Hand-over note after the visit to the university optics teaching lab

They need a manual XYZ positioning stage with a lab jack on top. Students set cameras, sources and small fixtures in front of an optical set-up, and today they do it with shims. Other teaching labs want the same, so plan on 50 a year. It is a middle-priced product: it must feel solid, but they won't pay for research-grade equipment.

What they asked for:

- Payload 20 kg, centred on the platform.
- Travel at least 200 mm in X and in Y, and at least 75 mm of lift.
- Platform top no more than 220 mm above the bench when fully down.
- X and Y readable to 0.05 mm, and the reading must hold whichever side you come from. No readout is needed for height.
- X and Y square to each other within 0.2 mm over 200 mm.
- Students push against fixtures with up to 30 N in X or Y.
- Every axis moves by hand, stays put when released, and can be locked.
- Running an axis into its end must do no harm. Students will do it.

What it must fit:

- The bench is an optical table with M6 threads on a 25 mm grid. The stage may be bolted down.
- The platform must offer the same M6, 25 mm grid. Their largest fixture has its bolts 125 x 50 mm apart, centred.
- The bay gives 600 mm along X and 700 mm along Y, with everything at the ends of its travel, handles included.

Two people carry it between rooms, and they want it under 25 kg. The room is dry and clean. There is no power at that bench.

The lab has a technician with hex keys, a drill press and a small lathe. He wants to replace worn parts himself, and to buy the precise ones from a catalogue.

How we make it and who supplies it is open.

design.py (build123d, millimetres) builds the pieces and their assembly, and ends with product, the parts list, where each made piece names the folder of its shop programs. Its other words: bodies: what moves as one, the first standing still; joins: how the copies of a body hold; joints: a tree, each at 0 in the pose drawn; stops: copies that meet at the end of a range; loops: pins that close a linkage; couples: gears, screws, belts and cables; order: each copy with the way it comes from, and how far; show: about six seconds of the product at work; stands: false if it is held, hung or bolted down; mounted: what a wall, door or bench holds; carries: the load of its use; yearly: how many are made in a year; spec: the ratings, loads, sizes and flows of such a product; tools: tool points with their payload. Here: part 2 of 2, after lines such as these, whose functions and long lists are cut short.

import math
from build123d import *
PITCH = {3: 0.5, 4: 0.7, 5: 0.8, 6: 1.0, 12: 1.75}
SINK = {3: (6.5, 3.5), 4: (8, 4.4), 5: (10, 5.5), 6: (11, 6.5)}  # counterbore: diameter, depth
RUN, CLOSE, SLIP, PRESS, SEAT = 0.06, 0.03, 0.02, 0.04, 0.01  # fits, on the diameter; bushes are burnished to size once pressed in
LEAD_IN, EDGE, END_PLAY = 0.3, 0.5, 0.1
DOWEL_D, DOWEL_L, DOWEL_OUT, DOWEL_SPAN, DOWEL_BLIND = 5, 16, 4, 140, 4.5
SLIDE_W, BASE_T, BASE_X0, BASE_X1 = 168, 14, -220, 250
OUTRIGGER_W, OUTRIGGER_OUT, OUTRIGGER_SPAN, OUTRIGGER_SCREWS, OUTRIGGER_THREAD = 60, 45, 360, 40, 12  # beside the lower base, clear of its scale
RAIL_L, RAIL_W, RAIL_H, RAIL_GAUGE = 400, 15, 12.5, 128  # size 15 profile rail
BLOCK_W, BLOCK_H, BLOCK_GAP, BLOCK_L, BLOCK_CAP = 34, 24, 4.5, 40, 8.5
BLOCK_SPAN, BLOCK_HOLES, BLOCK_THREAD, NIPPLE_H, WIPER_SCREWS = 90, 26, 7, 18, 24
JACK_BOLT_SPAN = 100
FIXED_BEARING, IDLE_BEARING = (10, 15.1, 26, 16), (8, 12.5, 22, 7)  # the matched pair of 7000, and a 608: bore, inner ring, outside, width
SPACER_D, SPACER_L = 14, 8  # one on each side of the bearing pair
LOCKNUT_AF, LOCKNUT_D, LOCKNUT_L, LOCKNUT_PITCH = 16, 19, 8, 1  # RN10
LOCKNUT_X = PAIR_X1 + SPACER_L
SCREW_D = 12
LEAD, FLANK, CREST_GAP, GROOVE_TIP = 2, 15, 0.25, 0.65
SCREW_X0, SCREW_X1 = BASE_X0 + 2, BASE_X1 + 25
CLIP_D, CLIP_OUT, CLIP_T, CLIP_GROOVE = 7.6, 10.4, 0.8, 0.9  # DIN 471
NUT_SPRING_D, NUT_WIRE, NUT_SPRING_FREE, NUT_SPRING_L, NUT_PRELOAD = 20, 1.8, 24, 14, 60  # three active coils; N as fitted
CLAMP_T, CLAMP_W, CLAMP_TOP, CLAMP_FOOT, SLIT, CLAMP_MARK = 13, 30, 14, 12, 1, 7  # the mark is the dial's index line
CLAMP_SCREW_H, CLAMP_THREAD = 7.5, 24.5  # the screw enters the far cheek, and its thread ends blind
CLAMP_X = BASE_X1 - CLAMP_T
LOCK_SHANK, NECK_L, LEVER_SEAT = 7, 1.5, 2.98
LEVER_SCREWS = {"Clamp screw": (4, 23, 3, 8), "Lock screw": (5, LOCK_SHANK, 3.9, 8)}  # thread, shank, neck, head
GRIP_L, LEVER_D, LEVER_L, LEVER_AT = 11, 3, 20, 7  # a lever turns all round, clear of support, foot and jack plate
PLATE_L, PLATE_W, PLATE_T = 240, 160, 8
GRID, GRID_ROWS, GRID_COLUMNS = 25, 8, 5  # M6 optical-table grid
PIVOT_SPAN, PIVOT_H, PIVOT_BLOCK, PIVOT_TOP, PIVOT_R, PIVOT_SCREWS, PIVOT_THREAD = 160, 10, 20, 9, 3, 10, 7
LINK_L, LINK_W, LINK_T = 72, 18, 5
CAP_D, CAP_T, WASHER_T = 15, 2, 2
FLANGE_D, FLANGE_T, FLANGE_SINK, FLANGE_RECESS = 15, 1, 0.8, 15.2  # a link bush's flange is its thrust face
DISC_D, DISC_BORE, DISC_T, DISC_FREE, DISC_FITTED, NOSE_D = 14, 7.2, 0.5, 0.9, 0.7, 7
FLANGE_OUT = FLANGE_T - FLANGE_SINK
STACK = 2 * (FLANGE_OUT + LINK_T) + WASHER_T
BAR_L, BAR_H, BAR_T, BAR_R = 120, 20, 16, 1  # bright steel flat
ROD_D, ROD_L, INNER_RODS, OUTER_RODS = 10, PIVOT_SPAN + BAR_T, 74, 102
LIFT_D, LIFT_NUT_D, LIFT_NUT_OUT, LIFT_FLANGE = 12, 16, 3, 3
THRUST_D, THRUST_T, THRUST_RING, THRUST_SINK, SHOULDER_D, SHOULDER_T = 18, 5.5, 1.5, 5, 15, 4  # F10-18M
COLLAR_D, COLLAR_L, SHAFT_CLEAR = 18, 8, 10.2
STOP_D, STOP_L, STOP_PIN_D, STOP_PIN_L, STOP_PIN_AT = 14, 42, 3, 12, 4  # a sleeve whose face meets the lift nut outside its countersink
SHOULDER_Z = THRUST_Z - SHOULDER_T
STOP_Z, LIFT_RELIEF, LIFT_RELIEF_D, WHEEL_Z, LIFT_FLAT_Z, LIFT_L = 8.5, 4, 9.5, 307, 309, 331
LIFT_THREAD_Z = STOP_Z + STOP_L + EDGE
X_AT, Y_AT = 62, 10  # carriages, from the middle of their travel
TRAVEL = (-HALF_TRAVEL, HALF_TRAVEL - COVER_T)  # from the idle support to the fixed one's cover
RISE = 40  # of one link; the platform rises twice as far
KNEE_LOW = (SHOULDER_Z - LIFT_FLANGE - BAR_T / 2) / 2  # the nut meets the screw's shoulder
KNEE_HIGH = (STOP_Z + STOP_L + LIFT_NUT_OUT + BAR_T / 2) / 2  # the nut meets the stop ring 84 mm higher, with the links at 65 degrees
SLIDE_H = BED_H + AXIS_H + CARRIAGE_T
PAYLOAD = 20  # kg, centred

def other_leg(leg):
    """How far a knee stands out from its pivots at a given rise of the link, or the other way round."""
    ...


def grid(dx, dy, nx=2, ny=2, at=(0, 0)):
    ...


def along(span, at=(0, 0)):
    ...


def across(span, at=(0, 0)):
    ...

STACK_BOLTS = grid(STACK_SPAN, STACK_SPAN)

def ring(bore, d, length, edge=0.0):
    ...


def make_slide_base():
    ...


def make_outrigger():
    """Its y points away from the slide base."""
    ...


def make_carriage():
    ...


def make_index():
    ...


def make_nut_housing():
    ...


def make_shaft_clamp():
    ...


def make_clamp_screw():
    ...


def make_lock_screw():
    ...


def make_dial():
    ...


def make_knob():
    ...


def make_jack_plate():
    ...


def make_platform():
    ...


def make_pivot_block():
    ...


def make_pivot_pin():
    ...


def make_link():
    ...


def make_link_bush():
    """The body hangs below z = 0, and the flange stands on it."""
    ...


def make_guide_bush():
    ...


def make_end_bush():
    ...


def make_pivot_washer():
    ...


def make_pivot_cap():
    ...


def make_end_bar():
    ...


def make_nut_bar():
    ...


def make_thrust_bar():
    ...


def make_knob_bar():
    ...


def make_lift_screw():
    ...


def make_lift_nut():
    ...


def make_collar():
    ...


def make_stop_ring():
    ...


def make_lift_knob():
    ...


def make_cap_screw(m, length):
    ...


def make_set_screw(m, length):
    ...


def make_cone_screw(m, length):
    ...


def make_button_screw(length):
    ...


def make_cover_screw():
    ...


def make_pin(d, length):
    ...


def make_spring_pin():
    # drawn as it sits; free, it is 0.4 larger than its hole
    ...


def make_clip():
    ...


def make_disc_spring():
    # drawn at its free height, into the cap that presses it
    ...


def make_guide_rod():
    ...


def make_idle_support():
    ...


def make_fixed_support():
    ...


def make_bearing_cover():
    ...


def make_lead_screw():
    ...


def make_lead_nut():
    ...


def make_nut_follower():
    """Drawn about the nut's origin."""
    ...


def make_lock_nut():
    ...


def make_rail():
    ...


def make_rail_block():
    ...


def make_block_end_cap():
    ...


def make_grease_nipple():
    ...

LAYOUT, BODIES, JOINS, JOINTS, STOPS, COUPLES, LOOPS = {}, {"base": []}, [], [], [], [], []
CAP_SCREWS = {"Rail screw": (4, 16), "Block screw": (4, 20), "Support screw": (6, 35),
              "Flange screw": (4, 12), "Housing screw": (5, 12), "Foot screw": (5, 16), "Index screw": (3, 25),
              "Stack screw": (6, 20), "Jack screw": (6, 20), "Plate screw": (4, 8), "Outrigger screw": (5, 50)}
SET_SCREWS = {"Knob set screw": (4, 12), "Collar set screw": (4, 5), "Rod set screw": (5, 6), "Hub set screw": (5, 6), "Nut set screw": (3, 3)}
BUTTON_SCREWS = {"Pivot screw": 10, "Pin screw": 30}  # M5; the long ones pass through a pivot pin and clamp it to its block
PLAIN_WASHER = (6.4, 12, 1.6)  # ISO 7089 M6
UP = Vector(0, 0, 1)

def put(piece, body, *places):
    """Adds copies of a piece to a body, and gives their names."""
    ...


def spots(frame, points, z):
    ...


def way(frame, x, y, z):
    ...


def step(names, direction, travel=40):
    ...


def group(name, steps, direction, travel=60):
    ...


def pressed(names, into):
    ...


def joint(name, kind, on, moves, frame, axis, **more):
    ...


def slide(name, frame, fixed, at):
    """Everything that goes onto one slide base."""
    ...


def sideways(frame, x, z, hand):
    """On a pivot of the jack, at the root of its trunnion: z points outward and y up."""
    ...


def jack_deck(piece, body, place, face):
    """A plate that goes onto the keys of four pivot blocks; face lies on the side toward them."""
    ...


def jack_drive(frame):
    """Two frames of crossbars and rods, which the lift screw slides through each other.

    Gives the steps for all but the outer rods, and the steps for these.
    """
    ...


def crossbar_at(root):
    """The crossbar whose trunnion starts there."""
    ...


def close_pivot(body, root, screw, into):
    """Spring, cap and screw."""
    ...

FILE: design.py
def rhombus(frame, hand, end, x):
    """Four links on two crossbars. They are capped at the knees first; their springs then hold them while the pivot blocks go in."""
    out, knee, middle = way(frame, 0, hand, 0), other_leg(RISE), PLATE_T + PIVOT_H + RISE
    pivots = {"y carriage": (x, middle - RISE), "platform": (x, middle + RISE), "nut frame": (x + knee, middle), "thrust frame": (x - knee, middle)}
    roots = {body: sideways(frame, *at, hand) for body, at in pivots.items()}
    inner, outer, blocks = [], [], []
    for level, deck in (("lower", "y carriage"), ("upper", "platform")):
        for bars in ("nut frame", "thrust frame"):
            name = f"{'left' if hand > 0 else 'right'} {end} {level} {bars.split()[0]} link"
            (x0, z0), (x1, z1) = pivots[deck], pivots[bars]
            outside = (x1 - x0) * (z1 - z0) * x < 0  # outer links rise toward the middle of the jack
            place = (sideways(frame, (x0 + x1) / 2, (z0 + z1) / 2, hand) * Rot(Z=math.degrees(math.atan2(z1 - z0, hand * (x0 - x1))))
                     * Pos(0, 0, STACK / 2) * Rot(X=0 if outside else 180) * Pos(0, 0, WASHER_T / 2))  # flanges away from the washers
            link = put("Link", name, place)
            bushes = pressed(put("Link bush", name, *spots(place, along(LINK_L), LINK_T - FLANGE_SINK)), link[0])
            (outer if outside else inner).extend(group(name, [{"put": link}, step(bushes, way(place, 0, 0, 1))], out))
            if not outside:
                inner.append(step(put("Pivot washer", name, *spots(place, along(LINK_L), -WASHER_T)), out))
            below, above = (deck, bars) if level == "lower" else (bars, deck)
            eye = Pos(0, 0, STACK - FLANGE_OUT - LINK_T / 2 if outside else FLANGE_OUT + LINK_T / 2)
            joint(name, "hinge", below, name, roots[below] * eye, out)
            if any(j["moves"] == above for j in JOINTS):
                LOOPS.append({"between": [name, above], "at": (roots[above] * eye).position, "axis": out})
            else:
                joint(f"{above} pivot", "hinge", name, above, roots[above] * eye, out)
        root = roots[deck]
        block = put("Pivot block", deck, root * Rot(Z=0 if level == "lower" else 180))
        blocks += group(block[0], [{"put": block}, step(put("Pivot pin", deck, root), out)], -out, 20) + close_pivot(deck, root, "Pin screw", block[0])
    knees = [s for bars in ("nut frame", "thrust frame") for s in close_pivot(bars, roots[bars], "Pivot screw", crossbar_at(roots[bars]))]
    return inner + outer + knees + blocks


def dowels(body, frame, points, into):
    return step(pressed(put("Dowel", body, *spots(frame, points, DOWEL_OUT - DOWEL_L)), into), UP)


def jack(frame):
    """The jack is built aside. Outer rods and platform follow once it is bolted down, as they stand over its two screws."""
    deck = frame * Pos(0, 0, PLATE_T + 2 * (PIVOT_H + RISE))
    drive, outer_rods = jack_drive(frame)
    links = [s for hand in (-1, 1) for end, x in (("near", -PIVOT_SPAN / 2), ("far", PIVOT_SPAN / 2)) for s in rhombus(frame, hand, end, x)]
    return [
        dowels("y carriage", frame, across(DOWEL_SPAN), "Carriage-2"),
        *group("jack", drive + links + jack_deck("Jack plate", "y carriage", frame, frame * Pos(0, 0, PLATE_T)), UP),
        step(put("Jack washer", "y carriage", *spots(frame, across(JACK_BOLT_SPAN), PLATE_T)), UP, 120),
        step(put("Jack screw", "y carriage", *spots(frame, across(JACK_BOLT_SPAN), PLATE_T + PLAIN_WASHER[2])), UP, 120),
        *outer_rods,
        *jack_deck("Platform", "platform", deck, deck * Rot(X=180))]


def outriggers(frame, fixed):
    """Two on each side of the lower base keep it from tipping when it isn't bolted down."""
    steps = []
    for turn in (0, 180):
        places = spots(frame * Rot(Z=turn), along(OUTRIGGER_SPAN, (0, SLIDE_W / 2)), 0)
        out = way(places[0], 0, 1, 0)
        seats = [seat for place in places
                 for seat in spots(place * Pos(0, 0, BASE_T / 2) * Rot(X=-90), along(OUTRIGGER_SCREWS), OUTRIGGER_OUT - SINK[5][1])]
        steps += [step(put("Outrigger", fixed, *places), out), step(put("Outrigger screw", fixed, *seats), out, 60)]
    return steps


X_FRAME = Pos(-X_AT, -Y_AT, 0)
Y_FRAME = Pos(0, -Y_AT, SLIDE_H) * Rot(Z=90)
JACK_FRAME = Pos(0, 0, 2 * SLIDE_H) * Rot(Z=90)
HEIGHT = 2 * (SLIDE_H + PLATE_T + PIVOT_H + RISE)

ORDER = [
    {"put": put("Slide base", "base", X_FRAME)},
    *outriggers(X_FRAME, "base"),
    *slide("x", X_FRAME, "base", X_AT),
    dowels("x carriage", Y_FRAME, along(DOWEL_SPAN), "Carriage-1"),
    step(put("Slide base", "x carriage", Y_FRAME), UP),
    step(put("Stack screw", "x carriage", *spots(Y_FRAME, STACK_BOLTS, BASE_T - SINK[6][1])), UP),
    *slide("y", Y_FRAME, "x carriage", Y_AT),
    *jack(JACK_FRAME)]


def copies(name, shape):
    return [place * shape for place in LAYOUT[name]]


def screws(name):
    return copies(name, make_cap_screw(*CAP_SCREWS[name]) if name in CAP_SCREWS else make_set_screw(*SET_SCREWS[name]))


if __name__ == "__main__":
    assembly = Compound(children=[
        *copies("Slide base", make_slide_base()),  # Slide base
        *copies("Outrigger", make_outrigger()),  # Outrigger
        *copies("Carriage", make_carriage()),  # Carriage
        *copies("Index", make_index()),  # Index
        *copies("Nut housing", make_nut_housing()),  # Nut housing
        *copies("Shaft clamp", make_shaft_clamp()),  # Shaft clamp
        *copies("Clamp screw", make_clamp_screw()),  # Clamp screw
        *copies("Dial", make_dial()),  # Dial
        *copies("Knob", make_knob()),  # Knob
        *copies("Jack plate", make_jack_plate()),  # Jack plate
        *copies("Platform", make_platform()),  # Platform
        *copies("Pivot block", make_pivot_block()),  # Pivot block
        *copies("Pivot pin", make_pivot_pin()),  # Pivot pin
        *copies("Link", make_link()),  # Link
        *copies("Link bush", make_link_bush()),  # Link bush
        *copies("Pivot washer", make_pivot_washer()),  # Pivot washer
        *copies("Pivot cap", make_pivot_cap()),  # Pivot cap
        *copies("End bar", make_end_bar()),  # End bar
        *copies("Nut bar", make_nut_bar()),  # Nut bar
        *copies("Thrust bar", make_thrust_bar()),  # Thrust bar
        *copies("Knob bar", make_knob_bar()),  # Knob bar
        *copies("Guide bush", make_guide_bush()),  # Guide bush
        *copies("End bush", make_end_bush()),  # End bush
        *copies("Lift screw", make_lift_screw()),  # Lift screw
        *copies("Lift nut", make_lift_nut()),  # Lift nut
        *copies("Collar", make_collar()),  # Collar
        *copies("Stop ring", make_stop_ring()),  # Stop ring
        *copies("Lift knob", make_lift_knob()),  # Lift knob
        *copies("Lock screw", make_lock_screw()),  # Lock screw
        *copies("Rail", make_rail()),  # Rail
        *copies("Rail block", make_rail_block()),  # Rail block
        *copies("Block end cap", make_block_end_cap()),  # Block end cap
        *copies("Grease nipple", make_grease_nipple()),  # Grease nipple
        *copies("Lead screw", make_lead_screw()),  # Lead screw
        *copies("Lead nut", make_lead_nut()),  # Lead nut
        *copies("Nut follower", make_nut_follower()),  # Nut follower
        *copies("Nut spring", ring(NUT_SPRING_D - 2 * NUT_WIRE, NUT_SPRING_D, NUT_SPRING_L)),  # Nut spring
        *copies("Guide rod", make_guide_rod()),  # Guide rod
        *copies("Idle support", make_idle_support()),  # Idle support
        *copies("Fixed support", make_fixed_support()),  # Fixed support
        *copies("Bearing cover", make_bearing_cover()),  # Bearing cover
        *copies("Bearing spacer", ring(FIXED_BEARING[0] + RUN, SPACER_D, SPACER_L)),  # Bearing spacer
        *copies("Fixed bearing inner ring", ring(*FIXED_BEARING[:2], FIXED_BEARING[3])),  # Fixed bearing inner ring
        *copies("Fixed bearing outer ring", ring(FIXED_BEARING[1] + END_PLAY, *FIXED_BEARING[2:])),  # Fixed bearing outer ring
        *copies("Idle bearing inner ring", ring(*IDLE_BEARING[:2], IDLE_BEARING[3])),  # Idle bearing inner ring
        *copies("Idle bearing outer ring", ring(IDLE_BEARING[1] + END_PLAY, *IDLE_BEARING[2:])),  # Idle bearing outer ring
        *copies("Thrust bearing shaft ring", ring(ROD_D, THRUST_D - 0.2, THRUST_RING)),  # Thrust bearing shaft ring
        *copies("Thrust bearing housing ring", ring(ROD_D + 0.2, THRUST_D, THRUST_T - THRUST_RING)),  # Thrust bearing housing ring
        *copies("Lock nut", make_lock_nut()),  # Lock nut
        *copies("Clip", make_clip()),  # Clip
        *copies("Dowel", make_pin(DOWEL_D, DOWEL_L)),  # Dowel
        *copies("Lever pin", make_pin(LEVER_D, LEVER_L)),  # Lever pin
        *copies("Stop pin", make_spring_pin()),  # Stop pin
        *copies("Jack washer", ring(*PLAIN_WASHER)),  # Jack washer
        *copies("Disc spring", make_disc_spring()),  # Disc spring
        *copies("Pivot screw", make_button_screw(BUTTON_SCREWS["Pivot screw"])),  # Pivot screw
        *copies("Pin screw", make_button_screw(BUTTON_SCREWS["Pin screw"])),  # Pin screw
        *screws("Rail screw"),  # Rail screw
        *screws("Block screw"),  # Block screw
        *screws("Support screw"),  # Support screw
        *copies("Cover screw", make_cover_screw()),  # Cover screw
        *screws("Flange screw"),  # Flange screw
        *screws("Housing screw"),  # Housing screw
        *screws("Foot screw"),  # Foot screw
        *screws("Index screw"),  # Index screw
        *screws("Outrigger screw"),  # Outrigger screw
        *screws("Stack screw"),  # Stack screw
        *screws("Jack screw"),  # Jack screw
        *screws("Plate screw"),  # Plate screw
        *screws("Knob set screw"),  # Knob set screw
        *screws("Collar set screw"),  # Collar set screw
        *copies("Rod set screw", make_cone_screw(*SET_SCREWS["Rod set screw"])),  # Rod set screw
        *screws("Hub set screw"),  # Hub set screw
        *screws("Nut set screw"),  # Nut set screw
    ])


def made(material, finish, *names):
    return {name: {"folder": name.lower().replace(" ", "_"), "material": material, "finish": finish} for name in names}


def thread(male, d, pitch, z0, z1, at=(0, 0)):
    return {"male": male, "d": d, "pitch": pitch, "from": [*at, z0], "to": [*at, z1]}


def cross_thread(m, start, end):
    return {"male": False, "d": m, "pitch": PITCH[m], "from": start, "to": end}


GUIDE = f"linear guide SR15W, rail {RAIL_L}LY for M4, with two ball blocks"
FIXED_UNIT = "screw support unit BK10, with a matched and preloaded face-to-face pair of 7000 bearings"
IDLE_UNIT = "screw support unit BF10, with a 608 bearing"
NUT_UNIT = f"anti-backlash flange nut Tr{SCREW_D} x {LEAD}, bronze, {NUT_PRELOAD} N preload (spring {NUT_SPRING_FREE} free, {NUT_SPRING_L} fitted)"
THRUST = "thrust ball bearing F10-18M, 10 x 18 x 5.5"
PIECES = {
    **made("aluminium 6061-T6", "#202227 anodised", "Slide base", "Carriage", "Index", "Nut housing", "Shaft clamp", "Dial", "Knob",
           "Jack plate", "Platform", "Pivot block", "Link", "Outrigger"),
    **made("aluminium 6061-T6", "aluminium", "Lift knob"),
    **made("steel C45", "blackened steel", "End bar", "Nut bar", "Thrust bar", "Knob bar", "Pivot pin", "Pivot cap", "Clamp screw"),
    **made("stainless steel 303", "stainless steel", "Lift screw", "Collar", "Stop ring"),
    **made("phosphor bronze", "bronze", "Link bush", "Guide bush", "End bush"),  # greased on assembly
    **made("brass C360", "brass", "Lift nut"),
    **made("brass C360", "nickel", "Lock screw"),  # softer than the shaft that it bears on
    **made("acetal (POM)", "white plastic", "Pivot washer"),
    "Lead screw": {"bought": f"whirled lead screw Tr{SCREW_D} x {LEAD}, {SCREW_X1 - SCREW_X0} long, plain ends machined for BK10 and BF10",
                   "material": "stainless steel 303", "finish": "stainless steel",
                   "threads": [thread(True, FIXED_BEARING[0], LOCKNUT_PITCH, LOCKNUT_X - 2, CLAMP_X - EDGE)]},
    "Lead nut": {"bought": NUT_UNIT, "material": "phosphor bronze", "finish": "bronze"},
    "Nut follower": {"bought": NUT_UNIT, "material": "phosphor bronze", "finish": "bronze"},
    "Nut spring": {"bought": NUT_UNIT, "material": "spring steel", "finish": "steel", "grams": 6},
    "Guide rod": {"bought": f"linear shaft {ROD_D} f8 x {ROD_L}, hardened and chromed, with two vee grooves {PIVOT_SPAN} apart",
                  "material": "hardened shaft steel", "finish": "chrome"},
    **{name: {"bought": FIXED_UNIT, "material": "steel C45", "finish": "blackened steel"}
       for name in ("Fixed support", "Bearing cover", "Cover screw", "Bearing spacer")},
    "Idle support": {"bought": IDLE_UNIT, "material": "steel C45", "finish": "blackened steel"},
    "Rail": {"bought": GUIDE, "finish": "steel", "grams": 480},
    "Rail block": {"bought": GUIDE, "finish": "steel", "grams": 180,
                   "threads": [thread(False, 4, PITCH[4], BLOCK_H, BLOCK_H - BLOCK_THREAD, at) for at in grid(BLOCK_HOLES, BLOCK_HOLES)]},
    "Block end cap": {"bought": GUIDE, "finish": "black plastic", "grams": 9},
    "Grease nipple": {"bought": GUIDE, "finish": "brass", "grams": 1},
    "Fixed bearing inner ring": {"bought": FIXED_UNIT, "finish": "steel", "grams": 2 * 6},
    "Fixed bearing outer ring": {"bought": FIXED_UNIT, "finish": "steel", "grams": 2 * 13},
    "Idle bearing inner ring": {"bought": IDLE_UNIT, "finish": "steel", "grams": 4},
    "Idle bearing outer ring": {"bought": IDLE_UNIT, "finish": "steel", "grams": 8},
    "Thrust bearing shaft ring": {"bought": THRUST, "finish": "steel", "grams": 2},
    "Thrust bearing housing ring": {"bought": THRUST, "finish": "steel", "grams": 4},
    "Lock nut": {"bought": "bearing lock nut RN10, M10 x 1", "finish": "blackened steel", "grams": 10,
                 "threads": [thread(False, FIXED_BEARING[0], LOCKNUT_PITCH, 0, LOCKNUT_L),
                             cross_thread(3, [0, LOCKNUT_AF / 2, LOCKNUT_L / 2], [0, FIXED_BEARING[0] / 2, LOCKNUT_L / 2])]},
    "Clip": {"bought": f"circlip DIN 471, {IDLE_BEARING[0]} x {CLIP_T}", "material": "spring steel", "finish": "blackened steel", "flexible": True},
    "Dowel": {"bought": f"ISO2338 {DOWEL_D}x{DOWEL_L}"},
    "Lever pin": {"bought": f"hardened dowel pin ISO 8734, {LEVER_D} x {LEVER_L}", "material": "bearing steel 100Cr6", "finish": "steel"},
    "Stop pin": {"bought": f"slotted spring pin ISO 8752, {STOP_PIN_D} x {STOP_PIN_L}", "material": "spring steel", "finish": "blackened steel"},
    "Jack washer": {"bought": "ISO7089 M6", "finish": "blackened steel"},
    "Disc spring": {"bought": f"disc spring DIN 2093 B14, {DISC_D} x {DISC_BORE} x {DISC_T}", "material": "spring steel",
                    "finish": "blackened steel", "flexible": True},
    **{name: {"bought": f"ISO7380 M5x{length}", "finish": "stainless steel"} for name, length in BUTTON_SCREWS.items()},
    **{name: {"bought": f"ISO4762 M{m}x{length}", "finish": "stainless steel" if name in ("Rail screw", "Plate screw") else "blackened steel"}
       for name, (m, length) in CAP_SCREWS.items()},
    **{name: {"bought": f"ISO4026 M{m}x{length}", "finish": "blackened steel"} for name, (m, length) in SET_SCREWS.items()}}
cone_m, cone_l = SET_SCREWS["Rod set screw"]
PIECES["Rod set screw"] |= {"bought": f"cone-point set screw ISO 4027, M{cone_m} x {cone_l}", "material": "alloy steel 42CrMo4",
                            "threads": [thread(True, cone_m, PITCH[cone_m], 0, -cone_l)]}
PIECES["Lift screw"]["threads"] = [thread(True, LIFT_D, PITCH[LIFT_D], LIFT_THREAD_Z, SHOULDER_Z - LIFT_RELIEF)]
PIECES["Lift nut"]["threads"] = [thread(False, LIFT_D, PITCH[LIFT_D], LIFT_FLANGE, -BAR_T - LIFT_NUT_OUT)]
for lever_piece, (size, shank_l, _, _) in LEVER_SCREWS.items():
    PIECES[lever_piece]["threads"] = [thread(True, size, PITCH[size], -NECK_L, -shank_l)]
PIECES["Shaft clamp"]["threads"] = [cross_thread(4, *[[x, CLAMP_SCREW_H, CLAMP_T / 2] for x in (-SLIT / 2, CLAMP_W / 2 - CLAMP_THREAD)])]
PIECES["Knob bar"]["threads"] = [cross_thread(5, [0, BAR_H / 2, 0], [0, SHAFT_CLEAR / 2, 0])]

product = {
    "name": "Manual XYZ positioning stage with lab jack",
    "yearly": 50,
    "pieces": PIECES,
    "bodies": BODIES,
    "joins": JOINS,
    "joints": JOINTS,
    "stops": STOPS,
    "loops": LOOPS,
    "couples": COUPLES,
    "order": ORDER,
    "stands": False,  # in use the lower base is bolted to the bench; the outriggers are for when someone forgets
    "mounted": ["Slide base-1"],
    "tools": [{"on": "Platform-1", "at": [0, 0, HEIGHT], "payload_kg": PAYLOAD}],
    "carries": [{"on": ["Platform-1"], "newtons": round(9.81 * PAYLOAD)}],
    "show": [
        {"move": {"x clamp": 180, "y clamp": 180, "z lock": 180}, "seconds": 0.5},
        {"move": {"z knob": 32 * 360}, "seconds": 1.5},
        {"move": {"x knob": -75 * 360}, "seconds": 1.25},
        {"move": {"y knob": -55 * 360}, "seconds": 1.25},
        {"move": {"x knob": 0, "y knob": 0, "z knob": 0}, "seconds": 1.5},
        {"move": {"x clamp": 0, "y clamp": 0, "z lock": 0}, "seconds": 0.5}],
    "spec": {
        "grams": 21450,
        "size": [500, 500, HEIGHT],
        "mates": [["Platform-1", "M6"], ["Platform-1", f"holes {GRID}"]],
        "work": [{"drive": "x knob", "by": "hand", "out": "x", "travel": TRAVEL[1] - TRAVEL[0], "newtons": 30},
                 {"drive": "y knob", "by": "hand", "out": "y", "travel": TRAVEL[1] - TRAVEL[0], "newtons": 30},
                 {"drive": "z knob", "by": "hand", "out": "z stroke", "travel": 2 * (KNEE_LOW - KNEE_HIGH),
                  "newtons": round(9.81 * PAYLOAD * KNEE_LOW / other_leg(KNEE_LOW))}]},
}
